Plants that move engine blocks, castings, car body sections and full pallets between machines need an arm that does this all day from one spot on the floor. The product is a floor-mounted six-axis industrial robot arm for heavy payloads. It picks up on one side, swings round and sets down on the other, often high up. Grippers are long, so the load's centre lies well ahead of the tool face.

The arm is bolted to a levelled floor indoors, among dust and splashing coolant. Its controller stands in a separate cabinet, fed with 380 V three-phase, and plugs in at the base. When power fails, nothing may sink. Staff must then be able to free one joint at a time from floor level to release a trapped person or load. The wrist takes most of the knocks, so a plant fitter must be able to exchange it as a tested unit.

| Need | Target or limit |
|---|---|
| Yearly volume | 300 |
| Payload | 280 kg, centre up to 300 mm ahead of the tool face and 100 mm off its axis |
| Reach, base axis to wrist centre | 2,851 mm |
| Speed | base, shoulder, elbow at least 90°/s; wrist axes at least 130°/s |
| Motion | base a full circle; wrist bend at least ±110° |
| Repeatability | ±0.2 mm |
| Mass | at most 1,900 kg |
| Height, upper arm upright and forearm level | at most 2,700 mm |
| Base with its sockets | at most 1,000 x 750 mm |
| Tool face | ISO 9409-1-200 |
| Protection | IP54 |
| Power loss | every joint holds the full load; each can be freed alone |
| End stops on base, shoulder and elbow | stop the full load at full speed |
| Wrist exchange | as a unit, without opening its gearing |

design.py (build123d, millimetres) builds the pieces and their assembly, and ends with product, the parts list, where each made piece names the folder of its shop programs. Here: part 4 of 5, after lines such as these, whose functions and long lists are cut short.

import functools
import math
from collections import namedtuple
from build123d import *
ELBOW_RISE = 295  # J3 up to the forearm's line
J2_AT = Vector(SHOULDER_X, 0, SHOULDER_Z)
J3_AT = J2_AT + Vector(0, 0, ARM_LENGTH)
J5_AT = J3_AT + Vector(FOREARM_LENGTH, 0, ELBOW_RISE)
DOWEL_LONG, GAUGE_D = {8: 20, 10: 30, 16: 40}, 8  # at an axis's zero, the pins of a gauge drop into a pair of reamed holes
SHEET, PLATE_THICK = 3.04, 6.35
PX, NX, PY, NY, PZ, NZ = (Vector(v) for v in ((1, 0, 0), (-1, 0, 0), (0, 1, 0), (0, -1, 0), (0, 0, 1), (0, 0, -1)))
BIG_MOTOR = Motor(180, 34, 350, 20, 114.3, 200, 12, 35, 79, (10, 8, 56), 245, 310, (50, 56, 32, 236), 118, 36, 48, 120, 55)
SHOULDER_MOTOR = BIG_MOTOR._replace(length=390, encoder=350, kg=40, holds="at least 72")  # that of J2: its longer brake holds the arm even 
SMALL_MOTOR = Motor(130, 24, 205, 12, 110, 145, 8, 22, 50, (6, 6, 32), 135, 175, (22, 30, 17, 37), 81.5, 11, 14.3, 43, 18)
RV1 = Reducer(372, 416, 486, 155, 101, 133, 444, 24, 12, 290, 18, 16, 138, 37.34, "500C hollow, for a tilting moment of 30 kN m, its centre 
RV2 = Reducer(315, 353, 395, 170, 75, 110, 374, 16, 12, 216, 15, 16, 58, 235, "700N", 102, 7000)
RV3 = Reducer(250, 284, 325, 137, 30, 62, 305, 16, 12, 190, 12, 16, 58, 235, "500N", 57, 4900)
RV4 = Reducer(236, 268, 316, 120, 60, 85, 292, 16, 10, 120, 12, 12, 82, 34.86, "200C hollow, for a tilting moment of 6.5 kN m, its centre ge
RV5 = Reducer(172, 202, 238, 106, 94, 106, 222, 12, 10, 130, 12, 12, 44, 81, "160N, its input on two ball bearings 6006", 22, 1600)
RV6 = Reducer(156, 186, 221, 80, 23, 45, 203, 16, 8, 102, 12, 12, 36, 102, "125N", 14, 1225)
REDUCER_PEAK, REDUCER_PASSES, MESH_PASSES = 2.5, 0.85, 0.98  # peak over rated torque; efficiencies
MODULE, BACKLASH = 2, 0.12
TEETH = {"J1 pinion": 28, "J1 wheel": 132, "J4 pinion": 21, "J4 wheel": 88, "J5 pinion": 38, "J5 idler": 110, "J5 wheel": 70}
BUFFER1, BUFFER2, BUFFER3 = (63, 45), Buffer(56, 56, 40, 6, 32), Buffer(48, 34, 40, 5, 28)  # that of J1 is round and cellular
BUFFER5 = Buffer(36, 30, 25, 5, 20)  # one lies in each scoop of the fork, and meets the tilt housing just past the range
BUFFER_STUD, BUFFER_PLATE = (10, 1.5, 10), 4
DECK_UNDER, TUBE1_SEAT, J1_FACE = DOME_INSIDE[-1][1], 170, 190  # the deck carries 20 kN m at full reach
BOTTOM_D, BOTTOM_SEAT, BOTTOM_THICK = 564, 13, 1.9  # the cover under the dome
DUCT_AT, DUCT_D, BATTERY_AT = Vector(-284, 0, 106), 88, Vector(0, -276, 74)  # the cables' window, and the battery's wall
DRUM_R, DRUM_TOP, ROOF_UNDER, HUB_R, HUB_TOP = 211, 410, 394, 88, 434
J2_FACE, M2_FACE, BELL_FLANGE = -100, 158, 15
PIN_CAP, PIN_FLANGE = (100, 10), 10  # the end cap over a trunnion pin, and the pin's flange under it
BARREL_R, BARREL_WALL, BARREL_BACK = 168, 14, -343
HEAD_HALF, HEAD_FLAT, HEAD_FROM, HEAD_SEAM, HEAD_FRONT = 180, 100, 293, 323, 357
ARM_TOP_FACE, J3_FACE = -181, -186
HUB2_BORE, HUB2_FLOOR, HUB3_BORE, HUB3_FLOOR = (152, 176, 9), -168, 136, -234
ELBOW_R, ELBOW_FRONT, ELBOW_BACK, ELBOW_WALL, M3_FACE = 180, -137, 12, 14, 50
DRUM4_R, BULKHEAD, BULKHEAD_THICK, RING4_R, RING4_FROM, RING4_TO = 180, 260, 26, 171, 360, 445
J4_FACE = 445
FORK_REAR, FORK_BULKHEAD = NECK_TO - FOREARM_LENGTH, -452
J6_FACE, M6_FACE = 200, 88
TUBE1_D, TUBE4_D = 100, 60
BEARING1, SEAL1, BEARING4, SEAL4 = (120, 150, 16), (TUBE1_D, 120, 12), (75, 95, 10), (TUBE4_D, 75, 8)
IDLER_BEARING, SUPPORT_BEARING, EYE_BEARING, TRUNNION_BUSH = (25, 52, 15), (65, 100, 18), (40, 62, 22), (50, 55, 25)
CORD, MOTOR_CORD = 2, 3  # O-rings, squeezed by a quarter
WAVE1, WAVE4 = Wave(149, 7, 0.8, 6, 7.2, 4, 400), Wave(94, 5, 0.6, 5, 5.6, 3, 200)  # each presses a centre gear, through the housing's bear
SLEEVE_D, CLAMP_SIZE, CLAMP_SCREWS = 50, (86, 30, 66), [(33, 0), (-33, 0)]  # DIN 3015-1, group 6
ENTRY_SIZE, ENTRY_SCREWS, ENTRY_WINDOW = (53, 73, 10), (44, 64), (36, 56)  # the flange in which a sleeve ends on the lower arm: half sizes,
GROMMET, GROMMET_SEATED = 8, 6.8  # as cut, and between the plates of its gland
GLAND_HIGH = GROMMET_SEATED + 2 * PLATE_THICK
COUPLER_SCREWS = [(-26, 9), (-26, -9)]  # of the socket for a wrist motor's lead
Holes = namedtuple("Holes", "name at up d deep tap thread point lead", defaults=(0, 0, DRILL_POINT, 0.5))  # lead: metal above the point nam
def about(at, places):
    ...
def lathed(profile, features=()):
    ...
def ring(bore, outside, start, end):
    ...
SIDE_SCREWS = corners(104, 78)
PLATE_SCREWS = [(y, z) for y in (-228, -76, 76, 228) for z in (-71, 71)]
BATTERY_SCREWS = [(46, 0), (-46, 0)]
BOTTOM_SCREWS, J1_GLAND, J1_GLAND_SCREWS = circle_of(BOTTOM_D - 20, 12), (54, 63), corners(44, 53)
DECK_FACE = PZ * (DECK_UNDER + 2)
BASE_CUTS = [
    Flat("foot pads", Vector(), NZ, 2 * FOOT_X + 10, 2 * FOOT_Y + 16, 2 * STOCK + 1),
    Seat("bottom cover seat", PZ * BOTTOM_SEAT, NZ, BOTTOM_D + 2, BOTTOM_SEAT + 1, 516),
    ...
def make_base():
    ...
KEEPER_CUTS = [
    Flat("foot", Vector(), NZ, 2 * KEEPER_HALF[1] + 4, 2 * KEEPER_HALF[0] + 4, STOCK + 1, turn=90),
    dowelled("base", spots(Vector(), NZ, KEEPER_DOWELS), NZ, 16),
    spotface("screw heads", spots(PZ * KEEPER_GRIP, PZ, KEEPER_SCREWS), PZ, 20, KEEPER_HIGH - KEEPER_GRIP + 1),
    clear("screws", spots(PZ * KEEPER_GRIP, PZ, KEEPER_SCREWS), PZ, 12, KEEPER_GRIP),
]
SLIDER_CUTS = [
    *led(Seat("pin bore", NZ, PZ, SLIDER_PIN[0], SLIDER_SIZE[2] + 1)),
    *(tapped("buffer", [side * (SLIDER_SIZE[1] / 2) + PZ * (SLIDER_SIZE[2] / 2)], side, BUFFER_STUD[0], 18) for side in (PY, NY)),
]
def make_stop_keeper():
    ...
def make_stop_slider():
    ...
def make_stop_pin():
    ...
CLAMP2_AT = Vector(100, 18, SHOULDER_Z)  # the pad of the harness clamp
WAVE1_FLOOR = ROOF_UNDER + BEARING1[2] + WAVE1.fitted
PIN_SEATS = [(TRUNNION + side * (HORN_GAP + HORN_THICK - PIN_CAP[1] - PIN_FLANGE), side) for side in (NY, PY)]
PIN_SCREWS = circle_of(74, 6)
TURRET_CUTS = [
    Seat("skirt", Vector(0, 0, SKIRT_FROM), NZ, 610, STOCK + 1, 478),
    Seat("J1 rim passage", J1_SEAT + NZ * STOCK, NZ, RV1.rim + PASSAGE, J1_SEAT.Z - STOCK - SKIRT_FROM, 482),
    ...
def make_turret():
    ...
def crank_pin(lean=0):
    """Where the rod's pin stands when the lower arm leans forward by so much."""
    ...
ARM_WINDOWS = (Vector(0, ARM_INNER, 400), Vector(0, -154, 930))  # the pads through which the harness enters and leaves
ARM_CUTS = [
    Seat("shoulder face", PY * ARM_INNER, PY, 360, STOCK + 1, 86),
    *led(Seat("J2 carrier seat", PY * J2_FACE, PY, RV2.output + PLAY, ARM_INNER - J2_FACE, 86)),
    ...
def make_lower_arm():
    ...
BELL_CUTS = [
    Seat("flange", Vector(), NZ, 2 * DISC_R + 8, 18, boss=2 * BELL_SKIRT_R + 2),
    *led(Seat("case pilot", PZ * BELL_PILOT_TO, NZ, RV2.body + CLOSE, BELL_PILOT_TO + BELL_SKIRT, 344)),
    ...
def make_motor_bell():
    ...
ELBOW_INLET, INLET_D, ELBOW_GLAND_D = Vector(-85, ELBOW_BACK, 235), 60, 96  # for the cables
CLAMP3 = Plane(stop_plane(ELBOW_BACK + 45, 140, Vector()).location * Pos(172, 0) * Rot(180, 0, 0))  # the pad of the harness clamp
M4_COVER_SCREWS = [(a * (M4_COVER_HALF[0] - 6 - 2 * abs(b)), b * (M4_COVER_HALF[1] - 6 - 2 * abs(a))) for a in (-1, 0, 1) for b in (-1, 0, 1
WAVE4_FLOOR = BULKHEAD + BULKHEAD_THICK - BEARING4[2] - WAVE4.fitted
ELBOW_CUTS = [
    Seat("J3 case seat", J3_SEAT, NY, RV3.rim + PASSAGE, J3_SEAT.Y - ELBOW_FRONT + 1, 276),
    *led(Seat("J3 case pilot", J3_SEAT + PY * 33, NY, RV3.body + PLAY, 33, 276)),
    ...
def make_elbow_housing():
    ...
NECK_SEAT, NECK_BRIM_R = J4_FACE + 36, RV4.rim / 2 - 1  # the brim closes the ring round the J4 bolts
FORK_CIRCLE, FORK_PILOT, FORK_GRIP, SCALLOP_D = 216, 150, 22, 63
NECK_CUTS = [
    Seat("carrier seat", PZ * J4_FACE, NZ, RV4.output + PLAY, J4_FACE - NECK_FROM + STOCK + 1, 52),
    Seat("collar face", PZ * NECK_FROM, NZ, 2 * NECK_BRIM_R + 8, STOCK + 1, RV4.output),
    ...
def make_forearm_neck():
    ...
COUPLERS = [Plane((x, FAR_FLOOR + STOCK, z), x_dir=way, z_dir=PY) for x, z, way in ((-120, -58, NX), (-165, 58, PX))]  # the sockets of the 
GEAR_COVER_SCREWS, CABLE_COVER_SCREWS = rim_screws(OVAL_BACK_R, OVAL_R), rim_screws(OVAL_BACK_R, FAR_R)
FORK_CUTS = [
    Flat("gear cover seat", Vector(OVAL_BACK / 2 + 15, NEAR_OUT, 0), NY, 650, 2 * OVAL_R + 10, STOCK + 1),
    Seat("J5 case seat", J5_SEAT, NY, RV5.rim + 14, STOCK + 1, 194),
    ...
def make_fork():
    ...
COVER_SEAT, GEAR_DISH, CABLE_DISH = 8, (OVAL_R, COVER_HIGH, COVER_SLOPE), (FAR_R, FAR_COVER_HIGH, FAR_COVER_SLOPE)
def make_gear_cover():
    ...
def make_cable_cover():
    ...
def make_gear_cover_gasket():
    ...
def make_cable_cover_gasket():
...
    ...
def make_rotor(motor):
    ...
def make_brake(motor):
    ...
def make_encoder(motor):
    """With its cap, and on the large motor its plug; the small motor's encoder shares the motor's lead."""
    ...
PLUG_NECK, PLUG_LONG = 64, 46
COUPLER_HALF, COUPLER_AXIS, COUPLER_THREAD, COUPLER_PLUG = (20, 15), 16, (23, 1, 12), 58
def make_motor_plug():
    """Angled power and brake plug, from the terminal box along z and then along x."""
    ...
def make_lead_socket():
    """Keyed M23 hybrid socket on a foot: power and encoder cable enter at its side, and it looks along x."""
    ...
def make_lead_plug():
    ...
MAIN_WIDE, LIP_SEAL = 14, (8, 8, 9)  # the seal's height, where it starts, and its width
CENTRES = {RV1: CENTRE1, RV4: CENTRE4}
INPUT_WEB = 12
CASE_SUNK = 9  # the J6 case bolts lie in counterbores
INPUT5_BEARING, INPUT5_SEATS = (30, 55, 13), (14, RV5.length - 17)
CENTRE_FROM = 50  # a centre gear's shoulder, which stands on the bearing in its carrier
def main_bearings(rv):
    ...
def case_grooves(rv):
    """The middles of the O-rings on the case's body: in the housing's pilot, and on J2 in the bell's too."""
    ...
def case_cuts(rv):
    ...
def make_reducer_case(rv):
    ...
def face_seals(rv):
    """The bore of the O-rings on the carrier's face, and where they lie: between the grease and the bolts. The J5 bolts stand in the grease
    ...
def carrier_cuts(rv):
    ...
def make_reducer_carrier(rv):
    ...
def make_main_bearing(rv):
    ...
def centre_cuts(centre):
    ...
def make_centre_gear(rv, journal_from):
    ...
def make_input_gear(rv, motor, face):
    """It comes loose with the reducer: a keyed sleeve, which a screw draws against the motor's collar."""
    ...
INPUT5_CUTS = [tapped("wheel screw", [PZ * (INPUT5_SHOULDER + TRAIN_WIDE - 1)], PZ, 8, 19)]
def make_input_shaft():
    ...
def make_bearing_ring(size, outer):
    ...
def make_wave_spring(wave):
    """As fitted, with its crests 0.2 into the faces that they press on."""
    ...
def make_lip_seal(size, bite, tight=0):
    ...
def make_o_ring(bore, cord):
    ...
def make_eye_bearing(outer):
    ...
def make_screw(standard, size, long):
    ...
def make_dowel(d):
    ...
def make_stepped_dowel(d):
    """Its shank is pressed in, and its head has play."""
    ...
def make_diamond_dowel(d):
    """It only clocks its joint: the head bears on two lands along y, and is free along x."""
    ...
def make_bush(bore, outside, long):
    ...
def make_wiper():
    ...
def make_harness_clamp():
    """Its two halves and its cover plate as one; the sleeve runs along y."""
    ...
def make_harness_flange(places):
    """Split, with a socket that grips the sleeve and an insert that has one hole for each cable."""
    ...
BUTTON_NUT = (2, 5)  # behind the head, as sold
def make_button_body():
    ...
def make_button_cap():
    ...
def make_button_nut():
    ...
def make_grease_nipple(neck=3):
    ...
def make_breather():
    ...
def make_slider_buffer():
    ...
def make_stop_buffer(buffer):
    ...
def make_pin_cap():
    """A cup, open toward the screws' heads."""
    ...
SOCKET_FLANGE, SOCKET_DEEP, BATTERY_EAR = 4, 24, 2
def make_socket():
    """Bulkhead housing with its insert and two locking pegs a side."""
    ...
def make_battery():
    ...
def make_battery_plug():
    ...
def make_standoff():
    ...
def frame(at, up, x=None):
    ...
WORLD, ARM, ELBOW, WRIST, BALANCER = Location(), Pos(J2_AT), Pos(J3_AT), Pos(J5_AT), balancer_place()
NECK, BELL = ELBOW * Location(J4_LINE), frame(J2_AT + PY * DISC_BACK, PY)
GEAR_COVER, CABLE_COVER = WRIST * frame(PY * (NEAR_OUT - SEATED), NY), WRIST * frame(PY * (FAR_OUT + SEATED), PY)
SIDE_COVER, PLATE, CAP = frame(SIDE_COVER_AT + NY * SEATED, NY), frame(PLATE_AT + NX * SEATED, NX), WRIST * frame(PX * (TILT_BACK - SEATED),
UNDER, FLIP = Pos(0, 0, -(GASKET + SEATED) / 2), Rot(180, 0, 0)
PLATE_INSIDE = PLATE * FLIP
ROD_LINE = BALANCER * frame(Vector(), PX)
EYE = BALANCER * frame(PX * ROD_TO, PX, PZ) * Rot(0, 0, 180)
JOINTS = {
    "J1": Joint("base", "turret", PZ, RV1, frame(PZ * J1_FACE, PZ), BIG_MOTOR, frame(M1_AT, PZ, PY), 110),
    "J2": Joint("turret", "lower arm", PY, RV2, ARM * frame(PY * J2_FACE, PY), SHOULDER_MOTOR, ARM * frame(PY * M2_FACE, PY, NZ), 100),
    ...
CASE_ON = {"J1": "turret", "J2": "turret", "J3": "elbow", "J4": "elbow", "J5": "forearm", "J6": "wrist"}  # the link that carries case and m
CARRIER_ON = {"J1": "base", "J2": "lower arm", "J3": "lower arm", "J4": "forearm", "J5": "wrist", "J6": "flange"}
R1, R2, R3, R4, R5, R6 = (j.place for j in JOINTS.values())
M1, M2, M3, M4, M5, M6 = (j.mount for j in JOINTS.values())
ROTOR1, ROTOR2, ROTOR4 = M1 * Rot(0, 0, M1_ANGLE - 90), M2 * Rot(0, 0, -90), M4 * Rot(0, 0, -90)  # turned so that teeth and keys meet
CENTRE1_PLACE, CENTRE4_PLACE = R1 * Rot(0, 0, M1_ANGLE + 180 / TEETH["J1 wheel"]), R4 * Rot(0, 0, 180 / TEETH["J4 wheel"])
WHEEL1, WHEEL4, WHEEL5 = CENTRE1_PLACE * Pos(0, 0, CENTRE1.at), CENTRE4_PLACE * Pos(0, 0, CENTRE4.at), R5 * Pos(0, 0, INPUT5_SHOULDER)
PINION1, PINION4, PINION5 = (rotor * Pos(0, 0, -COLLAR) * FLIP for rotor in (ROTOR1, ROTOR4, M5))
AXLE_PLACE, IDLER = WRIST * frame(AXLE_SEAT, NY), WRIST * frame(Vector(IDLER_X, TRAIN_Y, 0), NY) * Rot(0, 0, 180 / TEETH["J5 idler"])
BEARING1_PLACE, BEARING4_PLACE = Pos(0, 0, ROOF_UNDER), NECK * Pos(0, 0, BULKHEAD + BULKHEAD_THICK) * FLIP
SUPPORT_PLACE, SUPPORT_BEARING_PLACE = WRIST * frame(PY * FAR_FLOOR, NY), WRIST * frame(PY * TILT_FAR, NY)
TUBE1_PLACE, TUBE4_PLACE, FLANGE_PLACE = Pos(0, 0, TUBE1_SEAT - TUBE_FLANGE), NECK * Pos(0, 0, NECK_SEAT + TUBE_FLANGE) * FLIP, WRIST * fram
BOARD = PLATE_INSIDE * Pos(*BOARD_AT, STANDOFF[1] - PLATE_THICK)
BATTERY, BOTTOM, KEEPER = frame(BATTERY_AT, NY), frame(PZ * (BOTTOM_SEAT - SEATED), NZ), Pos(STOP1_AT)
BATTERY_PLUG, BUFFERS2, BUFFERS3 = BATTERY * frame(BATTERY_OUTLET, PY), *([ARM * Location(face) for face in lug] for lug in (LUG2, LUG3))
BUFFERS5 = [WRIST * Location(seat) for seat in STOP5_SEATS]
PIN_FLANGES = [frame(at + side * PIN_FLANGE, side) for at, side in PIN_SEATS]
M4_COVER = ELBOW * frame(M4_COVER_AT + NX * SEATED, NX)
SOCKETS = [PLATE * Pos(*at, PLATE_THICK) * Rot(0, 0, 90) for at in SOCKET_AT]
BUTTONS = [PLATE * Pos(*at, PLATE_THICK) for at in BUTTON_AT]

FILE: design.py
J1_GLANDS, ELBOW_GLAND = [frame(DUCT_AT + NX * GLAND_HIGH, PX, NZ), frame(PZ * HUB_TOP, PZ, NX)], ELBOW * frame(ELBOW_INLET, PY, NX)
GLAND_PLATES, IN_GLAND = (Pos(), Pos(0, 0, GLAND_HIGH - PLATE_THICK)), Pos(0, 0, (GLAND_HIGH - GROMMET) / 2)
ENTRIES, CLAMPS = [ARM * frame(window, PY) for window in ARM_WINDOWS], [frame(CLAMP2_AT, NX), ELBOW * Location(CLAMP3)]
LEAD_SOCKETS = [M4_COVER * M4_COUPLER, *(WRIST * Location(socket) for socket in COUPLERS)]
LEAD_PLUGS = [socket * frame(Vector(COUPLER_HALF[0], 0, COUPLER_AXIS), PX) for socket in LEAD_SOCKETS]
PLUGS = [mount * frame(Vector(BIG_MOTOR.side / 2 + BIG_MOTOR.box[2], 0, BIG_MOTOR.box[3]), PX, way) for mount, way in ((M1, NZ), (M2, NZ), (M3, PZ))]
WASHERS = {"Pinion washer": (PINION5 * Pos(0, 0, PINION_SEATS["J5"]), 8.4, 30, 4), "Idler washer": (IDLER * Pos(0, 0, TRAIN_WIDE), 10.5, 30, 5),
           "Wheel washer": (WHEEL5 * Pos(0, 0, TRAIN_WIDE), 8.4, 36, 5)}
TERMINAL = (5.3, 10, 0, 2)


def over(place, cuts, name, lift=0):
    """A place over each of the holes of that name."""
    return [place * frame(p + f.up * lift, f.up) for f in cuts if f.name == name for p in f.at]


def on_face(place, places, lift):
    return [place * Pos(x, y, lift) for x, y in places]


def on_washer(name):
    return [WASHERS[name][0] * Pos(0, 0, WASHERS[name][3])]


def case_bolts(place, cuts, name, rv, sunk=0):
    return over(place, cuts, name, rv.rim_to - rv.rim_from - sunk)


# All screws take thread locker. Those at the reducers are class 12.9, torqued as their maker says, and carry the peak torque by friction; pilots centre the joints, and diamond dowels clock them.
# Screws in through holes (J5 carrier, support shaft, sockets) take thread sealant, and the faces of neck, support shaft, bell and glands flange sealant
Screws = namedtuple("Screws", "body size long places standard", defaults=("ISO4762",))
SCREWS = {
    "J1 carrier bolt": Screws("base", 16, 65, over(R1, carrier_cuts(RV1), "bolts", J1_FACE - DECK_FACE.Z)),

    "J1 case bolt": Screws("turret", 12, 50, case_bolts(WORLD, TURRET_CUTS, "J1 case bolts", RV1)),
    "J1 wheel screw": Screws("J1 wheel", 8, 25, over(WHEEL1, GEARS["J1 wheel"].cuts, "screws")),
    "J1 tube screw": Screws("base", 6, 18, over(TUBE1_PLACE, TUBE1_CUTS, "screws")),
    "Duct gland screw": Screws("base", 6, 30, over(WORLD, BASE_CUTS, "gland screws", GLAND_HIGH)),
    "Turret gland screw": Screws("turret", 6, 30, over(WORLD, TURRET_CUTS, "gland screws", GLAND_HIGH)),
    "Elbow gland screw": Screws("elbow", 6, 30, over(ELBOW, ELBOW_CUTS, "gland screws", GLAND_HIGH)),
    "Turret clamp screw": Screws("turret", 6, 80, on_face(CLAMPS[0], CLAMP_SCREWS, CLAMP_SIZE[2])),
    "Elbow clamp screw": Screws("elbow", 6, 80, on_face(CLAMPS[1], CLAMP_SCREWS, CLAMP_SIZE[2])),
    "Harness flange screw": Screws("lower arm", 6, 20, over(ARM, ARM_CUTS, "harness flange screws", ENTRY_SIZE[2])),
    "Keeper screw": Screws("base", 12, 80, over(KEEPER, KEEPER_CUTS, "screws")),
    "Bottom cover screw": Screws("base", 6, 12, on_face(BOTTOM, BOTTOM_SCREWS, BOTTOM_THICK), "ISO7380"),
    "J1 motor screw": Screws("turret", 12, 40, over(WORLD, TURRET_CUTS, "J1 motor screws", BIG_MOTOR.flange)),
    "J1 pinion screw": Screws("J1 rotor", 12, 50, [PINION1 * Pos(0, 0, PINION_SEATS["J1"])]),
    "J2 carrier bolt": Screws("lower arm", 16, 60, over(ARM, ARM_CUTS, "J2 carrier bolts")),
    "J2 case bolt": Screws("turret", 12, 55, case_bolts(WORLD, TURRET_CUTS, "J2 case bolts", RV2)),
    "Bell screw": Screws("turret", 8, 30, over(BELL, BELL_CUTS, "flange screws")),
    "J2 motor screw": Screws("turret", 12, 40, over(BELL, BELL_CUTS, "motor screws", BIG_MOTOR.flange)),
    **{name: Screws(f"{name[:2]} rotor", j.motor.bolt, 30, [j.mount * Pos(0, 0, -j.motor.shaft_length - 2 - INPUT_WEB) * FLIP])
       for name, j in ((f"{k} input screw", JOINTS[k]) for k in ("J2", "J3", "J6"))},
    "Hub cover screw": Screws("lower arm", 6, 12, over(ARM, ARM_CUTS, "hub cover screws", SHEET), "ISO7380"),
    **{f"{joint} buffer screw": Screws("lower arm", buffer.screw, 16, over(ARM, ARM_CUTS, f"{joint} buffer screws", BUFFER_PLATE)) for joint, buffer in (("J2", BUFFER2), ("J3", BUFFER3))},
    "J3 carrier bolt": Screws("lower arm", 16, 50, over(ARM, ARM_CUTS, "J3 carrier bolts")),
    "J3 case bolt": Screws("elbow", 12, 50, case_bolts(ELBOW, ELBOW_CUTS, "J3 case bolts", RV3)),
    "J3 motor screw": Screws("elbow", 12, 40, over(ELBOW, ELBOW_CUTS, "J3 motor screws", BIG_MOTOR.flange)),
    "J4 carrier bolt": Screws("forearm", 12, 55, over(R4, carrier_cuts(RV4), "bolts", NECK_SEAT - J4_FACE)),
    "J4 case bolt": Screws("elbow", 10, 40, case_bolts(ELBOW, ELBOW_CUTS, "J4 case bolts", RV4)),
    "J4 wheel screw": Screws("J4 wheel", 6, 25, over(WHEEL4, GEARS["J4 wheel"].cuts, "screws")),
    "J4 tube screw": Screws("forearm", 5, 16, over(TUBE4_PLACE, TUBE4_CUTS, "screws")),
    "J4 motor screw": Screws("elbow", 8, 25, over(ELBOW, ELBOW_CUTS, "J4 motor screws", SMALL_MOTOR.flange)),
    "J4 pinion screw": Screws("J4 rotor", 8, 20, [PINION4 * Pos(0, 0, PINION_SEATS["J4"])]),
    "J4 cover screw": Screws("elbow", 5, 16, on_face(M4_COVER, M4_COVER_SCREWS, PLATE_THICK), "ISO7380"),
    "J4 socket screw": Screws("elbow", 4, 8, on_face(LEAD_SOCKETS[0], COUPLER_SCREWS, 3)),
    "Wrist socket screw": Screws("forearm", 4, 10, [p for socket in LEAD_SOCKETS[1:] for p in on_face(socket, COUPLER_SCREWS, 3)]),
    "Fork bolt": Screws("forearm", 12, 50, over(WRIST, FORK_CUTS, "neck bolts", FORK_GRIP)),
    "J5 carrier bolt": Screws("wrist", 12, 120, over(WRIST, TILT_CUTS, "J5 carrier bolts", RV5.length - 4)),
    "J5 case bolt": Screws("forearm", 10, 35, case_bolts(WRIST, FORK_CUTS, "J5 case bolts", RV5)),
    "J5 motor screw": Screws("forearm", 8, 25, over(WRIST, FORK_CUTS, "J5 motor screws", SMALL_MOTOR.flange)),
    "J5 buffer screw": Screws("forearm", BUFFER5.screw, 16, over(WRIST, FORK_CUTS, "J5 buffer screws", BUFFER_PLATE)),
    "J5 pinion screw": Screws("J5 rotor", 8, 20, on_washer("Pinion washer")),
    "Idler screw": Screws("forearm", 10, 65, on_washer("Idler washer")),
    "J5 wheel screw": Screws("J5 wheel", 8, 20, on_washer("Wheel washer")),
    "Support screw": Screws("forearm", 8, 25, over(SUPPORT_PLACE, SUPPORT_CUTS, "screws")),
    "Gear cover screw": Screws("forearm", 8, 20, on_face(GEAR_COVER, GEAR_COVER_SCREWS, COVER_SEAT)),
    "Cable cover screw": Screws("forearm", 8, 20, on_face(CABLE_COVER, CABLE_COVER_SCREWS, COVER_SEAT)),
    "J6 carrier bolt": Screws("flange", 12, 30, over(FLANGE_PLACE, FLANGE_CUTS, "carrier bolts")),
    "J6 case bolt": Screws("wrist", 8, 30, case_bolts(WRIST, TILT_CUTS, "J6 case bolts", RV6, CASE_SUNK)),
    "J6 motor screw": Screws("wrist", 8, 25, over(WRIST, TILT_CUTS, "J6 motor screws", SMALL_MOTOR.flange)),
    "Cap screw": Screws("wrist", 5, 12, on_face(CAP, CAP_SCREWS, SHEET), "ISO7380"),
    "Head bolt": Screws("balancer", 12, 50, over(BALANCER, HEAD_CUTS, "bolts", HEAD_SEAM - HEAD_FROM)),
    "Trunnion screw": Screws("turret", 8, 25, over(WORLD, TURRET_CUTS, "pin screws", PIN_FLANGE)),
    "Rod pin set screw": Screws("lower arm", 8, 25, over(ARM, ARM_CUTS, "pin set screw", 1), "ISO4026"),
    "Side cover screw": Screws("base", 6, 12, on_face(SIDE_COVER, SIDE_SCREWS, SHEET), "ISO7380"),
    "Plate screw": Screws("base", 6, 16, on_face(PLATE, PLATE_SCREWS, PLATE_THICK), "ISO7380"),
    "Socket screw": Screws("base", 4, 10, [p for socket in SOCKETS for p in on_face(socket, SOCKET_SCREWS, SOCKET_FLANGE)]),
    "Battery screw": Screws("base", 4, 10, on_face(BATTERY, BATTERY_SCREWS, BATTERY_EAR)),
    "Board screw": Screws("base", 3, 8, on_face(BOARD, BOARD_SCREWS, BOARD_THICK)),
}
PORTS1, PORTS2, PORTS4 = over(WORLD, TURRET_CUTS, "grease ports"), over(BELL, BELL_CUTS, "grease ports"), over(ELBOW, ELBOW_CUTS, "J4 grease port")
NIPPLES = [("turret", PORTS1[0]), ("lower arm", *over(ARM, ARM_CUTS, "J2 grease port")), ("elbow", PORTS4[1])]
GREASE_PLUGS = [("turret", PORTS1[1]), *(("turret", port) for port in PORTS2), ("elbow", PORTS4[0]), *(("elbow", *over(ELBOW, ELBOW_CUTS, name)) for name in ("J3 drain", "J3 vent")),
                *(("forearm", place) for place in over(WRIST, FORK_CUTS, "J5 grease port", -1)), *(("wrist", place) for place in over(WRIST, TILT_CUTS, "J6 grease port"))]
Dowel = namedtuple("Dowel", "kind body place pressed_into")
DIAMOND_DOWELS = {10: "Long", 8: "Short"}


def dowels(place, cuts, name, body, pressed_into, kinds=(), free=None):
    """A diamond dowel is pressed in so that it is free along the radius of its pilot, or along the line to its round partner."""
    return [Dowel(kinds[k] if kinds else DIAMOND_DOWELS[f.d], body, place * frame(p - f.up * (DOWEL_LONG[f.d] / 2), f.up, free or Vector(p.X, p.Y)), pressed_into)
            for f in cuts if f.name == f"{name} dowel" for k, p in enumerate(f.at)]


DOWELS = [*(dowel for name, j in JOINTS.items() for part, cuts, on in (("case", case_cuts, CASE_ON), ("carrier", carrier_cuts, CARRIER_ON))
            for dowel in dowels(j.place, cuts(j.reducer), part, on[name], f"{name} reducer {part}-1")), *dowels(NECK, NECK_CUTS, "fork", "forearm", "Forearm neck-1", ("Fork", "Long"), PY),
          *dowels(WORLD, BASE_CUTS, "keeper", "base", "Base-1", ("Keeper", "Keeper"), PY)]
EARTHS = [("base", PLATE_INSIDE * Pos(EARTH_AT[0], -EARTH_AT[1])), ("base", *over(WORLD, BASE_CUTS, "earth screw")), ("lower arm", *over(ARM, ARM_CUTS, "earth screw"))]


def screws(name):
    s = SCREWS[name]
    return [place * make_screw(s.standard, s.size, s.long) for place in s.places]


def washer(name):
    place, bore, outside, thick = WASHERS[name]
    return place * lathed(ring(bore, outside, 0, thick))


def bearing_pair(joint):
    j = JOINTS[joint]
    bearing = make_main_bearing(j.reducer)
    return [j.place * Pos(0, 0, z) * bearing for z in main_bearings(j.reducer)]


def output_seal(joint):
    j = JOINTS[joint]
    return j.place * Pos(0, 0, LIP_SEAL[1]) * make_lip_seal((j.reducer.output, j.reducer.output + 2 * LIP_SEAL[0], LIP_SEAL[2]), 0.9)


def case_o_rings(joint):
    j = JOINTS[joint]
    return each(make_o_ring(j.reducer.body - 3, CORD), *(j.place * Pos(0, 0, z) for z in case_grooves(j.reducer)))


def carrier_o_rings(joint):
    bore, places = face_seals(JOINTS[joint].reducer)
    return each(make_o_ring(bore, CORD), *on_face(JOINTS[joint].place, places, 0.375 * CORD))


def each(part, *places):
    return [place * part for place in places]


if __name__ == "__main__":
    assembly = Compound(children=[
        WORLD * make_base(),  # Base-1
        WORLD * make_turret(),  # Turret-1
        BELL * make_motor_bell(),  # Motor bell-1
        BOTTOM * make_bottom_cover(),  # Bottom cover-1
        BOTTOM * UNDER * make_bottom_cover_gasket(),  # Bottom cover gasket-1
        KEEPER * make_stop_slider(),  # Stop slider-1
        KEEPER * Pos(0, 0, 1) * make_stop_pin(),  # Stop pin-1
        *each(make_slider_buffer(), *over(KEEPER, SLIDER_CUTS, "buffer")),  # Slider buffer
        KEEPER * make_stop_keeper(),  # Stop keeper-1
        ARM * make_lower_arm(),  # Lower arm-1
        ELBOW * make_elbow_housing(),  # Elbow housing-1
        M4_COVER * make_j4_motor_cover(),  # J4 motor cover-1
        M4_COVER * UNDER * make_j4_motor_cover_gasket(),  # J4 motor cover gasket-1
        NECK * make_forearm_neck(),  # Forearm neck-1
        WRIST * make_fork(),  # Fork-1
        GEAR_COVER * make_gear_cover(),  # Gear cover-1
        GEAR_COVER * UNDER * make_gear_cover_gasket(),  # Gear cover gasket-1
        CABLE_COVER * make_cable_cover(),  # Cable cover-1
        CABLE_COVER * UNDER * make_cable_cover_gasket(),  # Cable cover gasket-1
        WRIST * make_tilt_housing(),  # Tilt housing-1
        CAP * make_wrist_cap(),  # Wrist cap-1
        CAP * UNDER * make_wrist_cap_gasket(),  # Wrist cap gasket-1
        FLANGE_PLACE * make_tool_flange(),  # Tool flange-1
        ARM * frame(PY * HUB2_FLOOR, NY) * make_shoulder_cover(),  # Shoulder cover-1
        ELBOW * frame(PY * HUB3_FLOOR, NY) * make_elbow_cover(),  # Elbow cover-1
        SIDE_COVER * make_side_cover(),  # Side cover-1
        SIDE_COVER * UNDER * make_side_cover_gasket(),  # Side cover gasket-1
        PLATE * make_connector_plate(),  # Connector plate-1
        PLATE * UNDER * make_connector_plate_gasket(),  # Connector plate gasket-1
        SOCKETS[0] * make_socket(),  # Power socket-1
        SOCKETS[1] * make_socket(),  # Wrist power socket-1
        SOCKETS[2] * make_socket(),  # Signal socket-1
        *each(make_button_body(), *BUTTONS),  # Release button body
        *each(make_button_cap(), *BUTTONS),  # Release button cap
        *each(make_button_nut(), *(button * Pos(0, 0, BUTTON_NUT[0] - PLATE_THICK) for button in BUTTONS)),  # Release button nut
        BOARD * make_brake_board(),  # Brake board-1
        *each(make_standoff(), *on_face(PLATE_INSIDE, about(BOARD_AT, BOARD_SCREWS), -PLATE_THICK)),  # Standoff
        BATTERY * make_battery(),  # Battery-1
        BATTERY_PLUG * make_battery_plug(),  # Battery plug-1
        BALANCER * make_balancer_barrel(),  # Balancer barrel-1
        BALANCER * make_balancer_head(),  # Balancer head-1
        ROD_LINE * Pos(0, 0, BARREL_BACK) * make_guide_tube(),  # Guide tube-1
        ROD_LINE * Pos(0, 0, BARREL_BACK) * FLIP * make_breather(),  # Breather-1
        ROD_LINE * Pos(0, 0, GUIDE_RING_AT + 2) * make_bush(*GUIDE_RING),  # Guide ring-1
        ROD_LINE * Pos(0, 0, WIPER_AT) * make_wiper(),  # Rod wiper-1
        *each(make_screw("DIN906", 16, 8), *over(BALANCER, BARREL_CUTS, "jack screws")),  # Jack plug
        ROD_LINE * Pos(0, 0, PISTON_BACK) * make_piston(),  # Piston-1
        ROD_LINE * Pos(0, 0, PISTON_BACK + 0.5) * make_bush(*PISTON_BUSH),  # Piston bush-1
        ROD_LINE * Pos(0, 0, PISTON_BACK + PISTON_RIM) * make_spring_seat(),  # Spring seat-1
        ROD_LINE * Pos(0, 0, ROD_FROM) * make_piston_rod(),  # Piston rod-1
        ROD_LINE * Pos(0, 0, SPRINGS["Outer"].start) * make_outer_spring(),  # Outer spring-1
        ROD_LINE * Pos(0, 0, SPRINGS["Middle"].start) * make_middle_spring(),  # Middle spring-1
        ROD_LINE * Pos(0, 0, SPRINGS["Inner"].start) * make_inner_spring(),  # Inner spring-1
        ROD_LINE * Pos(0, 0, SPRINGS["Core"].start) * make_core_spring(),  # Core spring-1
        ROD_LINE * Pos(0, 0, SPRINGS["Inner"].start) * make_spring_guide(),  # Spring guide-1
        EYE * make_rod_eye(),  # Rod eye-1
        frame(crank_pin(), PY) * make_eye_bearing(True),  # Eye bearing outer ring-1
        frame(crank_pin(), PY) * make_eye_bearing(False),  # Eye bearing inner ring-1
        frame(crank_pin() + NY * (PIN_LONG / 2), PY) * make_rod_pin(),  # Rod pin-1
        *each(make_trunnion_pin(), *(flange * FLIP for flange in PIN_FLANGES)),  # Trunnion pin
        *each(make_pin_cap(), *(flange * Pos(0, 0, PIN_CAP[1]) * FLIP for flange in PIN_FLANGES)),  # Pin cap
        *each(make_bush(*TRUNNION_BUSH), *(BALANCER * frame(side * TRUNNION_BOSS, -side) for side in (NY, PY))),  # Trunnion bush
        J1_GLANDS[0] * IN_GLAND * make_duct_grommet(),  # Duct grommet-1
        J1_GLANDS[1] * IN_GLAND * make_j1_grommet(),  # J1 grommet-1
        *each(make_j1_gland_plate(), *(gland * plate for gland in J1_GLANDS for plate in GLAND_PLATES)),  # J1 gland plate
        ELBOW_GLAND * IN_GLAND * make_elbow_grommet(),  # Elbow grommet-1
        *each(make_elbow_gland_plate(), *(ELBOW_GLAND * plate for plate in GLAND_PLATES)),  # Elbow gland plate
        ENTRIES[0] * make_harness_flange(IN_SLEEVE),  # Harness flange-1
        ENTRIES[1] * make_harness_flange(IN_UPPER_SLEEVE),  # Upper harness flange-1
        *each(make_harness_clamp(), *CLAMPS),  # Harness clamp
        *each(make_lead_socket(), *LEAD_SOCKETS),  # Lead socket
        *each(make_lead_plug(), *LEAD_PLUGS),  # Lead plug
        SUPPORT_PLACE * Pos(0, 0, -SUPPORT_FLANGE) * make_cable_liner(),  # Cable liner-1
        TUBE4_PLACE * Pos(0, 0, TUBE4_LONG - GROMMET - 2) * make_j4_grommet(),  # J4 grommet-1
        *each(make_stop_buffer(BUFFER2), *BUFFERS2),  # J2 buffer
        *each(make_stop_buffer(BUFFER3), *BUFFERS3),  # J3 buffer
        *each(make_stop_buffer(BUFFER5), *BUFFERS5),  # J5 buffer
        *each(make_stator(BIG_MOTOR), M1, M3),  # Large motor stator
        *each(make_rotor(BIG_MOTOR), ROTOR1, M3),  # Large motor rotor
        *each(make_brake(BIG_MOTOR), M1, M3),  # Large motor brake
        *each(make_encoder(BIG_MOTOR), M1, M3),  # Large motor encoder
        *each(make_motor_plug(), PLUGS[0], PLUGS[2]),  # Large motor plug
        *each(make_o_ring(119, MOTOR_CORD), *(m * Pos(0, 0, 0.375 * MOTOR_CORD) for m in (M1, M3))),  # Large motor O-ring
        M2 * make_stator(SHOULDER_MOTOR),  # J2 motor stator-1
        ROTOR2 * make_rotor(SHOULDER_MOTOR),  # J2 motor rotor-1
        M2 * make_brake(SHOULDER_MOTOR),  # J2 motor brake-1
        M2 * make_encoder(SHOULDER_MOTOR),  # J2 motor encoder-1
        PLUGS[1] * make_motor_plug(),  # J2 motor plug-1
        M2 * Pos(0, 0, 0.375 * MOTOR_CORD) * make_o_ring(119, MOTOR_CORD),  # J2 motor O-ring-1
        *each(make_stator(SMALL_MOTOR), M4, M5, M6),  # Small motor stator
        *each(make_rotor(SMALL_MOTOR), ROTOR4, M5, M6),  # Small motor rotor
        *each(make_brake(SMALL_MOTOR), M4, M5, M6),  # Small motor brake
        *each(make_encoder(SMALL_MOTOR), M4, M5, M6),  # Small motor encoder
        *each(make_o_ring(115, MOTOR_CORD), *(m * Pos(0, 0, 0.375 * MOTOR_CORD) for m in (M4, M5, M6))),  # Small motor O-ring
        R1 * make_reducer_case(RV1),  # J1 reducer case-1
        R1 * make_reducer_carrier(RV1),  # J1 reducer carrier-1
        *bearing_pair("J1"),  # J1 main bearing
        output_seal("J1"),  # J1 output seal-1
        *case_o_rings("J1"),  # J1 case O-ring
        *carrier_o_rings("J1"),  # J1 carrier O-ring
        R2 * make_reducer_case(RV2),  # J2 reducer case-1
        R2 * make_reducer_carrier(RV2),  # J2 reducer carrier-1
        *bearing_pair("J2"),  # J2 main bearing
        output_seal("J2"),  # J2 output seal-1
        *case_o_rings("J2"),  # J2 case O-ring
        *carrier_o_rings("J2"),  # J2 carrier O-ring
        R3 * make_reducer_case(RV3),  # J3 reducer case-1
        R3 * make_reducer_carrier(RV3),  # J3 reducer carrier-1
        *bearing_pair("J3"),  # J3 main bearing
        output_seal("J3"),  # J3 output seal-1
        *case_o_rings("J3"),  # J3 case O-ring
        *carrier_o_rings("J3"),  # J3 carrier O-ring
        R4 * make_reducer_case(RV4),  # J4 reducer case-1
        R4 * make_reducer_carrier(RV4),  # J4 reducer carrier-1
        *bearing_pair("J4"),  # J4 main bearing
        output_seal("J4"),  # J4 output seal-1
        *case_o_rings("J4"),  # J4 case O-ring
        *carrier_o_rings("J4"),  # J4 carrier O-ring
        R5 * make_reducer_case(RV5),  # J5 reducer case-1
        R5 * make_reducer_carrier(RV5),  # J5 reducer carrier-1
        *bearing_pair("J5"),  # J5 main bearing
        output_seal("J5"),  # J5 output seal-1
        *case_o_rings("J5"),  # J5 case O-ring
        *carrier_o_rings("J5"),  # J5 carrier O-ring
        R6 * make_reducer_case(RV6),  # J6 reducer case-1
        R6 * make_reducer_carrier(RV6),  # J6 reducer carrier-1
        *bearing_pair("J6"),  # J6 main bearing
        output_seal("J6"),  # J6 output seal-1
        *case_o_rings("J6"),  # J6 case O-ring
        *carrier_o_rings("J6"),  # J6 carrier O-ring
        CENTRE1_PLACE * make_centre_gear(RV1, ROOF_UNDER - J1_FACE),  # J1 reducer input-1

        R1 * Pos(0, 0, CENTRE_FROM) * FLIP * make_bearing_ring(BEARING1, True),  # J1 input bearing outer ring-1
        R1 * Pos(0, 0, CENTRE_FROM) * FLIP * make_bearing_ring(BEARING1, False),  # J1 input bearing inner ring-1
        R2 * make_input_gear(RV2, BIG_MOTOR, M2_FACE - J2_FACE),  # J2 reducer input-1
        R3 * make_input_gear(RV3, BIG_MOTOR, M3_FACE - J3_FACE),  # J3 reducer input-1
        CENTRE4_PLACE * make_centre_gear(RV4, J4_FACE - BULKHEAD - BULKHEAD_THICK),  # J4 reducer input-1
        R4 * Pos(0, 0, CENTRE_FROM) * FLIP * make_bearing_ring(BEARING4, True),  # J4 input bearing outer ring-1
        R4 * Pos(0, 0, CENTRE_FROM) * FLIP * make_bearing_ring(BEARING4, False),  # J4 input bearing inner ring-1
        R5 * make_input_shaft(),  # J5 reducer input-1
        *each(make_bearing_ring(INPUT5_BEARING, True), *(R5 * Pos(0, 0, z) for z in INPUT5_SEATS)),  # J5 input bearing outer ring
        *each(make_bearing_ring(INPUT5_BEARING, False), *(R5 * Pos(0, 0, z) for z in INPUT5_SEATS)),  # J5 input bearing inner ring
        R6 * make_input_gear(RV6, SMALL_MOTOR, J6_FACE - M6_FACE),  # J6 reducer input-1
        PINION1 * make_j1_pinion(),  # J1 pinion-1
        WHEEL1 * make_j1_wheel(),  # J1 wheel-1
        BEARING1_PLACE * make_bearing_ring(BEARING1, True),  # J1 bearing outer ring-1
        BEARING1_PLACE * make_bearing_ring(BEARING1, False),  # J1 bearing inner ring-1
        BEARING1_PLACE * Pos(0, 0, BEARING1[2]) * make_wave_spring(WAVE1),  # J1 wave spring-1
        frame(PZ * (WAVE1_FLOOR + SEAL1[2] + 1), NZ) * make_lip_seal(SEAL1, 0.8, 0.3),  # J1 tube seal-1
        TUBE1_PLACE * make_j1_cable_tube(),  # J1 cable tube-1
        TUBE1_PLACE * Pos(0, 0, sum(TUBE_GROOVE) / 2) * make_o_ring(TUBE1_D - 3, CORD),  # J1 tube O-ring-1
        PINION4 * make_j4_pinion(),  # J4 pinion-1
        WHEEL4 * make_j4_wheel(),  # J4 wheel-1
        BEARING4_PLACE * make_bearing_ring(BEARING4, True),  # J4 bearing outer ring-1
        BEARING4_PLACE * make_bearing_ring(BEARING4, False),  # J4 bearing inner ring-1
        BEARING4_PLACE * Pos(0, 0, BEARING4[2]) * make_wave_spring(WAVE4),  # J4 wave spring-1
        NECK * Pos(0, 0, WAVE4_FLOOR - SEAL4[2] - 1) * make_lip_seal(SEAL4, 0.6, 0.3),  # J4 tube seal-1
        TUBE4_PLACE * make_j4_cable_tube(),  # J4 cable tube-1
        TUBE4_PLACE * Pos(0, 0, sum(TUBE_GROOVE) / 2) * make_o_ring(TUBE4_D - 3, CORD),  # J4 tube O-ring-1
        PINION5 * make_j5_pinion(),  # J5 pinion-1
        IDLER * make_j5_idler(),  # J5 idler-1
        WHEEL5 * make_j5_wheel(),  # J5 wheel-1
        AXLE_PLACE * make_idler_axle(),  # Idler axle-1
        IDLER * Pos(0, 0, IDLER_LIP) * make_bearing_ring(IDLER_BEARING, True),  # Idler bearing outer ring-1
        IDLER * Pos(0, 0, IDLER_LIP) * make_bearing_ring(IDLER_BEARING, False),  # Idler bearing inner ring-1
        SUPPORT_PLACE * make_support_shaft(),  # Support shaft-1
        SUPPORT_BEARING_PLACE * make_bearing_ring(SUPPORT_BEARING, True),  # Support bearing outer ring-1
        SUPPORT_BEARING_PLACE * make_bearing_ring(SUPPORT_BEARING, False),  # Support bearing inner ring-1
        *each(make_grease_nipple(), *(place for body, place in NIPPLES)),  # Grease nipple
        *each(make_grease_nipple(22), *over(ARM, ARM_CUTS, "grease port")),  # Long grease nipple
        *each(make_screw("DIN906", 10, 8), *(place for body, place in GREASE_PLUGS)),  # Grease plug
        *each(make_screw("DIN906", 16, 8), *over(WORLD, BASE_CUTS, "drain plug")),  # Drain plug
        *each(make_diamond_dowel(10), *(dowel.place for dowel in DOWELS if dowel.kind == "Long")),  # Long dowel
        *each(make_diamond_dowel(8), *(dowel.place for dowel in DOWELS if dowel.kind == "Short")),  # Short dowel
        *each(make_dowel(10), *(dowel.place for dowel in DOWELS if dowel.kind == "Fork")),  # Fork dowel
        *each(make_stepped_dowel(16), *(dowel.place for dowel in DOWELS if dowel.kind == "Keeper")),  # Keeper dowel
        *each(lathed(ring(*TERMINAL)), *(place for body, place in EARTHS)),  # Earth terminal
        *each(make_screw("ISO4762", 5, 8), *(place * Pos(0, 0, TERMINAL[3]) for body, place in EARTHS)),  # Earth screw
        washer("Pinion washer"),  # Pinion washer-1
        washer("Idler washer"),  # Idler washer-1
        washer("Wheel washer"),  # Wheel washer-1
        *screws("J1 carrier bolt"),  # J1 carrier bolt
        *screws("J1 case bolt"),  # J1 case bolt
        *screws("J1 wheel screw"),  # J1 wheel screw
        *screws("J1 tube screw"),  # J1 tube screw
        *screws("Duct gland screw"),  # Duct gland screw
        *screws("Turret gland screw"),  # Turret gland screw
        *screws("Elbow gland screw"),  # Elbow gland screw
        *screws("Turret clamp screw"),  # Turret clamp screw
        *screws("Elbow clamp screw"),  # Elbow clamp screw
        *screws("Harness flange screw"),  # Harness flange screw
        *screws("Keeper screw"),  # Keeper screw
        *screws("Bottom cover screw"),  # Bottom cover screw
        *screws("J1 motor screw"),  # J1 motor screw
        *screws("J1 pinion screw"),  # J1 pinion screw
        *screws("J2 carrier bolt"),  # J2 carrier bolt
        *screws("J2 case bolt"),  # J2 case bolt
        *screws("Bell screw"),  # Bell screw
        *screws("J2 motor screw"),  # J2 motor screw
        *screws("Hub cover screw"),  # Hub cover screw
        *screws("J2 buffer screw"),  # J2 buffer screw
        *screws("J3 buffer screw"),  # J3 buffer screw
        *screws("J3 carrier bolt"),  # J3 carrier bolt
        *screws("J3 case bolt"),  # J3 case bolt
        *screws("J3 motor screw"),  # J3 motor screw
        *screws("J4 carrier bolt"),  # J4 carrier bolt
        *screws("J4 case bolt"),  # J4 case bolt
        *screws("J4 wheel screw"),  # J4 wheel screw
        *screws("J4 tube screw"),  # J4 tube screw
        *screws("J4 motor screw"),  # J4 motor screw
        *screws("J4 pinion screw"),  # J4 pinion screw
        *screws("J4 cover screw"),  # J4 cover screw
        *screws("J4 socket screw"),  # J4 socket screw
        *screws("Wrist socket screw"),  # Wrist socket screw
        *screws("Fork bolt"),  # Fork bolt
        *screws("J5 carrier bolt"),  # J5 carrier bolt
        *screws("J5 case bolt"),  # J5 case bolt
        *screws("J5 motor screw"),  # J5 motor screw
        *screws("J5 buffer screw"),  # J5 buffer screw
        *screws("J5 pinion screw"),  # J5 pinion screw
        *screws("Idler screw"),  # Idler screw
        *screws("J5 wheel screw"),  # J5 wheel screw
        *screws("Support screw"),  # Support screw
        *screws("Gear cover screw"),  # Gear cover screw
        *screws("Cable cover screw"),  # Cable cover screw
        *screws("J6 carrier bolt"),  # J6 carrier bolt
        *screws("J6 case bolt"),  # J6 case bolt
        *screws("J6 motor screw"),  # J6 motor screw
        *screws("Cap screw"),  # Cap screw
        *screws("Head bolt"),  # Head bolt
        *screws("Trunnion screw"),  # Trunnion screw
        *screws("Rod pin set screw"),  # Rod pin set screw
        *screws("Side cover screw"),  # Side cover screw
        *screws("Plate screw"),  # Plate screw
        *screws("Socket screw"),  # Socket screw
        *screws("Battery screw"),  # Battery screw
        *screws("Board screw"),  # Board screw
        *screws("J2 input screw"),  # J2 input screw
        *screws("J3 input screw"),  # J3 input screw
        *screws("J6 input screw"),  # J6 input screw
    ])

    ORANGE, BLACK, IRON, AMBER = "#f58233 paint", "#26282a paint", "ductile iron", "#ee8434 plastic"

    def copies(name, count):
        return [f"{name}-{k + 1}" for k in range(count)]

    def made(material, finish, *names, **more):
        return {name: {"folder": name.lower().replace(" ", "_"), "material": material, "finish": finish, **more} for name in names}

    def bought(name, material, finish, grams, threads=()):
        return {"bought": name, "material": material, "finish": finish, "grams": round(grams, 1), **({"threads": threads} if threads else {})}

    def inner_threads(cuts):
        return [{"male": False, "d": f.tap[0], "pitch": f.tap[1], "from": p, "to": p - f.up * f.thread} for f in cuts if isinstance(f, Holes) and f.tap for p in f.at]

    def stud(d, pitch, long):
        return [{"male": True, "d": d, "pitch": pitch, "from": [0, 0, 0], "to": [0, 0, -long]}]

    def motor_pieces(size, motor, rating):
        name, g = f"AC servo motor 400 V {rating}, {motor.rated} N m, {motor.peak} N m peak, with 24 V holding brake of {motor.holds} N m and multi-turn absolute encoder", 1000 * motor.kg
        return {f"{size} motor stator": bought(name, "steel", BLACK, 0.58 * g), f"{size} motor rotor": bought(name, "steel", "ground steel", 0.26 * g, inner_threads(rotor_cuts(motor))),
                f"{size} motor brake": bought(name, "steel", "zinc steel", 0.12 * g), f"{size} motor encoder": bought(name, "aluminium", BLACK, 0.04 * g),
                f"{size} motor O-ring": {"bought": f"ORING {115 if motor is SMALL_MOTOR else 119}x{MOTOR_CORD}"},
                **({f"{size} motor plug": bought(name, "zinc", BLACK, 250)} if motor is not SMALL_MOTOR else {})}

    def reducer_pieces(joint, rv):
        name, g = f"cycloidal reducer size {rv.model}, ratio {rv.ratio}, rated {rv.rated} N m, with main bearings and output seal", 1000 * rv.kg
        inputs = centre_cuts(CENTRES[rv]) if rv in CENTRES else INPUT5_CUTS * (rv is RV5)
        return {f"{joint} reducer case": bought(name, "steel", "blackened steel", 0.33 * g), f"{joint} reducer carrier": bought(name, "steel", "blackened steel", 0.6 * g, inner_threads(carrier_cuts(rv))),
                f"{joint} reducer input": bought(name, "steel", "ground steel", 0.03 * g, inner_threads(inputs)), f"{joint} main bearing": bought(name, "bearing steel", "ground steel", 0.019 * g),
                f"{joint} output seal": bought(name, "rubber", "black rubber", 0.002 * g),
                f"{joint} case O-ring": {"bought": f"ORING {rv.body - 3}x{CORD}"}, f"{joint} carrier O-ring": {"bought": f"ORING {face_seals(rv)[0]}x{CORD}"},
                **bearing_pieces(f"{joint} input", name, *{RV1: (330, 180), RV4: (100, 50), RV5: (80, 36)}.get(rv, ()))}

    def bearing_pieces(place, name, *grams):
        return {f"{place} bearing {which} ring": bought(name, "bearing steel", "ground steel", g) for which, g in zip(("outer", "inner"), grams)}

    def gear_piece(name, gear):
        sold = f"of the gear set for reducer size {JOINTS[name[:2]].reducer.model[:4]}" if JOINTS[name[:2]].reducer in CENTRES else "stock size, with finished bore"
        return bought(f"ground spur gear, module {MODULE}, {gear.teeth} teeth, DIN 3962 grade 5, {sold}", "case-hardened steel 16MnCr5, 60 HRC", "ground steel", 0.0075 * lathed(gear.blank).volume)

    def rings(place):
        return [f"{place} bearing outer ring-1", f"{place} bearing inner ring-1"]

    def motor_copy(joint, part):
        large = {"J1": f"Large motor {part}-1", "J2": f"J2 motor {part}-1", "J3": f"Large motor {part}-2"}
        return large.get(joint, f"Small motor {part}-{int(joint[1]) - 3}")

    def motor_frame(joint):
        return [motor_copy(joint, part) for part in ("stator", "brake", "encoder", "plug")[:3 if JOINTS[joint].motor is SMALL_MOTOR else 4]]

    def reducer_frame(joint):
        return [f"{joint} reducer case-1", f"{joint} output seal-1", *copies(f"{joint} main bearing", 2)]

    def case_rings(joint):
        return copies(f"{joint} case O-ring", len(case_grooves(JOINTS[joint].reducer)))

    def face_rings(joint):
        return copies(f"{joint} carrier O-ring", len(face_seals(JOINTS[joint].reducer)[1]))

    def unit_ratio(joint):
        """The input turns the way that the carrier does, as seen from the case."""
        j = JOINTS[joint]
        return j.reducer.ratio * round(z_of(j.place).dot(j.axis)) * (1 if CASE_ON[joint] == j.on else -1)

    def drive(joint):
        """What the motor gives through its gearing, or what the reducer bears if that is less."""
        j = JOINTS[joint]
        gain = j.reducer.ratio * REDUCER_PASSES * math.prod(MESH_PASSES * TEETH[b] / TEETH[a] for follows, driver, a, b, way in meshes if a.startswith(joint))
        return {"joint": joint, "by": [motor_copy(joint, "stator"), motor_copy(joint, "rotor")], "rated": math.floor(min(j.motor.rated * gain, j.reducer.rated)),
                "peak": math.floor(min(j.motor.peak * gain, REDUCER_PEAK * j.reducer.rated)), "speed": j.speed, "brake": True}

    def body(name, *own):
        """A body's own copies, with the drives, screws, dowels, grease fittings and earth points that it carries."""
        return [*own, *(c for j in JOINTS if CASE_ON[j] == name for c in (*reducer_frame(j), *case_rings(j), *motor_frame(j), motor_copy(j, "O-ring"))),
                *(c for j in JOINTS if CARRIER_ON[j] == name for c in (f"{j} reducer carrier-1", *face_rings(j))),
                *(motor_copy(j, "rotor") for j in JOINTS if name == f"{j} rotor"), *(copy for copy, dowel in pins.items() if dowel.body == name),
                *(c for kind, s in SCREWS.items() if s.body == name for c in copies(kind, len(s.places))),
                *(f"{kind}-{k + 1}" for kind, fittings in (("Grease nipple", NIPPLES), ("Grease plug", GREASE_PLUGS), ("Earth terminal", EARTHS), ("Earth screw", EARTHS))
                  for k, (on, place) in enumerate(fittings) if on == name)]

    def z_of(place):
        return Plane(place).z_dir

    def spin(name, on, place):
        return {"name": name, "type": "hinge", "on": on, "moves": name, "at": place.position, "axis": z_of(place)}

    def put(names, way, travel):
        return {"put": [names] if isinstance(names, str) else names, "from": way, "travel": travel}

    def fasten(name, travel=None):
        s = SCREWS[name]
        return put(copies(name, len(s.places)), z_of(s.places[0]), travel or s.long + 20)

    def fitting(kind, fittings, k):
        return put(f"{kind}-{k}", z_of(fittings[k - 1][1]), 40)

    def greased(on):
        return [fitting(kind, fittings, k + 1) for kind, fittings in (("Grease nipple", NIPPLES), ("Grease plug", GREASE_PLUGS)) for k, (body, place) in enumerate(fittings) if body == on]

    def pinned(*into):
        return [put(copy, z_of(dowel.place), 120) for copy, dowel in pins.items() if dowel.pressed_into in into]

    def glanded(name, plates, grommet, way, screw, travel):
        return [*(put(copy, way, travel) for copy in (f"{name} gland plate-{plates[0]}", f"{grommet} grommet-1", f"{name} gland plate-{plates[1]}")), fasten(screw, travel)]

    def buffered(joint, places):
        count = len(SCREWS[f"{joint} buffer screw"].places) // 2
        return [put(names, z_of(place), 60) for k, place in enumerate(places) for names in (f"{joint} buffer-{k + 1}", copies(f"{joint} buffer screw", 2 * count)[k * count:][:count])]

    def trunnion(k, travel):
        way, count = PIN_SEATS[k][1], len(PIN_SCREWS)
        return [put(f"Trunnion pin-{k + 1}", way, travel), put(copies("Trunnion screw", 2 * count)[k * count:][:count], way, 50), put(f"Pin cap-{k + 1}", way, 30)]

    def plugged(k):
        return put(f"Lead plug-{k}", z_of(LEAD_PLUGS[k - 1]), 20)

    def earthed(k):
        return [fitting(kind, EARTHS, k) for kind in ("Earth terminal", "Earth screw")]

    def group(name, first, *steps):
        return {"group": name, "steps": [{"put": [first] if isinstance(first, str) else first}, *steps]}

    def reducer_group(joint, *steps):
        j = JOINTS[joint]
        inputs = [f"{joint} reducer input-1"] * (f"{joint} wheel" in GEARS) + rings(f"{joint} input") * (j.reducer in CENTRES) + [c for which in ("outer", "inner") for c in copies(f"J5 input bearing {which} ring", 2)] * (joint == "J5")
        return group(f"{joint} reducer", [*reducer_frame(joint), f"{joint} reducer carrier-1", *inputs], put(face_rings(joint), -z_of(j.place), 20),
                     *(put(seal, z_of(j.place) * (1 if z > j.reducer.rim_to else -1), 250) for seal, z in zip(case_rings(joint), case_grooves(j.reducer))),
                     *pinned(f"{joint} reducer case-1", f"{joint} reducer carrier-1"), *steps)

    def motor_steps(joint, travel, *steps):
        up = z_of(JOINTS[joint].mount)
        if f"{joint} input screw" in SCREWS:
            steps = put(f"{joint} reducer input-1", -up, 100), fasten(f"{joint} input screw", 200)
        return [group(f"{joint} motor", [*motor_frame(joint), motor_copy(joint, "rotor")], put(motor_copy(joint, "O-ring"), -up, 100), *steps), put(f"@{joint} motor", up, travel), fasten(f"{joint} motor screw")]

    def covered(name, way, screw):
        return [put(f"{name} gasket-1", way, 100), put(f"{name}-1", way, 100), fasten(screw)]

    def via(on, at, way, side=PZ, lane=(0, 0)):
        """A point of a cable; 'lane' is its place in the bundle, along 'side' and across it."""
        way = Vector(way).normalized()
        return [on, Vector(at) + side * lane[0] + way.cross(side) * lane[1], way]

    def ends_on(on, place, at, way):
        return via(on, Plane(place).from_local_coords(at), Plane(place).from_local_coords(way) - place.position)

    def laid(lane, side, path):
        """A cable's points along the middle line of its bundle, which bends without twisting."""
        ways, points = [Vector(way).normalized() for on, at, way in path], []
        for (on, at, _), before, way in zip(path, [ways[0], *ways], ways):
            if before.cross(way).length > 1e-6:
                side = side.rotate(Axis((0, 0, 0), before.cross(way)), before.get_angle(way))
            points.append(via(on, at, way, side, lane))
        return points

    def back(points):
        return [[on, at, -way] for on, at, way in points[::-1]]

    def earth(k, way):
        return ends_on(*EARTHS[k], (0, 0, TERMINAL[3] + 5), way)

    low, high = (J2_AT + at for at in ARM_WINDOWS)
    clamp2, clamp3 = (Plane(clamp * Pos(0, 0, CLAMP_SIZE[2] / 2)) for clamp in CLAMPS)
    # J1 twists the harness along 1050 between its two glands, 170 degrees a metre; the cables are torsion cables for 360.
    base_bend = [("base", DUCT_AT + NX * GLAND_HIGH, PX), ("base", DUCT_AT + PX * 20, PX), ("base", (-130, 80, 80), (1, 1, -0.1)), ("base", (80, 176, 70), PX), ("base", (172, 88, 70), NY),
                 ("base", (86, 0, 74), NX), ("base", (0, 0, TUBE1_SEAT - TUBE_FLANGE), PZ), ("turret", PZ * HUB_TOP, PZ), ("turret", PZ * (HUB_TOP + GLAND_HIGH), PZ)]
    # Each sleeve is as long as its joint's far end needs, 1080 at J2 and 900 at J3, and stands in a loop in any other pose.
    shoulder_loop = [("lower arm", low + PY * ENTRY_SIZE[2], PY), ("lower arm", low + PY * 40, PY), ("turret", (80, 165, 1200), (-1, 0, -0.2)), ("turret", (-70, 100, 1055), (-0.1, -0.5, -0.9)),
                     ("turret", (0, 25, 900), (0.7, -0.2, -0.7)), ("turret", clamp2.origin + PZ * 40, NZ), ("turret", clamp2.origin + NZ * 20, NZ)]
    elbow_loop = [("lower arm", high + PY * ENTRY_SIZE[2], PY), ("lower arm", high + PY * 40, PY), ("elbow", J3_AT + Vector(-235, 125, -290), (-0.7, 0.3, 0.7)),
                  ("elbow", J3_AT + Vector(-270, 125, -50), (0.4, -0.3, 0.9)), ("elbow", clamp3.origin - clamp3.y_dir * 40, clamp3.y_dir), ("elbow", clamp3.origin + clamp3.y_dir * 20, clamp3.y_dir)]

    def to_turret(cable):
        return laid(IN_DUCT[cable], NZ, base_bend)

    def into_arm(cable):
        lane = IN_SLEEVE[cable]
        return [*back(laid(lane, PX, shoulder_loop)), ends_on("lower arm", ENTRIES[0], (*lane, -20), NZ)]

    def motor_cable(joint, power):
        k, mount, on = int(joint[1]) - 1, JOINTS[joint].mount, CASE_ON[joint]
        cable, pair = (k, power), (14 * (k - 4.5), 6 if power else -6)
        socket, pin = (SOCKETS[k // 3], 30 * (k % 3 - 1)) if power else (SOCKETS[2], 17 * (k - 2.5))
        points = [ends_on("base", socket, (pin, 0, -SOCKET_DEEP), NZ), *to_turret(cable)]
        if cable in IN_SLEEVE:  # over the shoulder, up the hollow of the lower arm, and behind the elbow
            lane = IN_SLEEVE[cable]
            points += [*into_arm(cable), *(via("lower arm", at, PZ, PX, lane) for at in (low + Vector(0, -135, 130), high + Vector(0, -115, -110))),
                       ends_on("lower arm", ENTRIES[1], (*lane, -20), PZ), *laid(lane, PX, elbow_loop)]
        if cable in IN_ELBOW:
            inlet, lane = J3_AT + ELBOW_INLET, IN_ELBOW[cable]
            near = (0.7 * lane[0], 0.7 * lane[1])  # the bundle closes up on either side of the gland
            points += [via("elbow", inlet + Vector(-2, 84, -50), (0.2, -0.1, 1), PX, (-near[0], near[1])), *(ends_on("elbow", ELBOW_GLAND, (*lane, z), NZ) for z in (GLAND_HIGH + 4, -10)),
                       via("elbow", inlet + Vector(70, -76, 30), (1, 0, 0.2), PZ, near[::-1])]
        if k >= 4:
            points += [via("elbow", J3_AT + Vector(235, 0, ELBOW_RISE), PX, PZ, pair), via("forearm", J5_AT + PX * (FORK_REAR - 60), PX, PZ, pair),
                       *(via("forearm", J5_AT + Vector(x, y, 0), way, PZ, pair) for x, y, way in ((-455, 25, (1, 0.7, 0)), (-385, 105, (1, 1, 0)), (-270, 160, PX)))]
        if k >= 3:
            entry = Vector(7 if power else -7, COUPLER_HALF[1], COUPLER_AXIS)
            points += [via("elbow", J3_AT + Vector(58, 8, ELBOW_RISE - 40 + entry.X), (-0.5, 1, 0))] * (k == 3) + [ends_on(on, LEAD_SOCKETS[k - 3], entry, NY)]
        else:
            local = lambda *path: [ends_on(on, mount, at, way) for at, way in path]
            plug, rear = ends_on(on, PLUGS[k], (PLUG_LONG, 0, PLUG_NECK), NX), (0, 0, JOINTS[joint].motor.length + 16)
            points += {
                ("J1", True): lambda: [via(on, (88, 100, 545), (0.3, 1, 0.1)), via(on, (50, 320, 565), (-0.7, 0.5, 0.5)), plug],
                ("J1", False): lambda: [via(on, (84, 84, 590), (0.2, 0.4, 1)), via(on, (84, 140, 840), PZ), via(on, (25, 152, 905), NX), *local((rear, NZ))],
                ("J2", True): lambda: [via(on, (108, 112, 512), (0.6, 0.8, 0)), via(on, (270, 245, 515), (0.8, 0.6, 0)), plug],
                ("J2", False): lambda: [via(on, (108, 105, 545), (0.5, 0.8, 0.3)), *local(((0, 130, 130), PZ), ((0, 125, 390), PZ), ((0, 50, 452), NY), (rear, NZ))],
                ("J3", True): lambda: [*local(((-60, -165, 110), (0.3, 0, 1)), ((20, -125, 340), (0.6, 0.4, 0.6)), ((135, -20, 368), (1, 0.5, -0.1))), plug],
                ("J3", False): lambda: local(((-80, -165, 110), (0.2, 0, 1)), ((-45, -110, 360), (0.3, 0.6, 1)), ((-18, -40, 408), (0.4, 1, 0)), (rear, NZ)),
            }[joint, power]()
        return {"d": CABLE_D[cable], "finish": "black rubber", "through": points}

    def wire(finish, *points, d=LEAD_D):
        return {"d": d, "finish": finish, "through": list(points)}

    def lead(finish, start, end):
        return wire(finish, ends_on("base", *start, PZ), ends_on("base", *end, NZ), d=4)

    def motor_lead(joint, *path):
        """The hybrid lead of a wrist motor, from its outlet to its plug."""
        j, k = JOINTS[joint], int(joint[1]) - 4
        wide, long, high, at = j.motor.box
        outlet = ends_on(CASE_ON[joint], j.mount, (j.motor.side / 2 + high - 8, 0, at + long / 2), PZ)
        return wire("black rubber", outlet, *(via(*point) for point in path), ends_on("forearm" if k else "elbow", LEAD_PLUGS[k], (0, 0, COUPLER_PLUG), NZ), d=HYBRID_D)

    # The J6 lead curves from its motor's side on to the J5 axis, and takes a loose turn round the support shaft: 630 of free length for 125 degrees.
    wrist_turn = [("wrist", (0, 111, 0), PY), ("wrist", (0, 135, 0), PY), ("forearm", (-48, 178, -4), (-1, 0, -0.6)), ("forearm", (-62, 174, -66), (0.7, 0, -1)), ("forearm", (0, 166, -86), PX), ("forearm", (86, 156, 0), PZ),
                  ("forearm", (0, 150, 86), NX)]
    behind = [socket * FLIP for socket in SOCKETS]
    on_board = lambda at: (BOARD, (*at, BOARD_THICK))
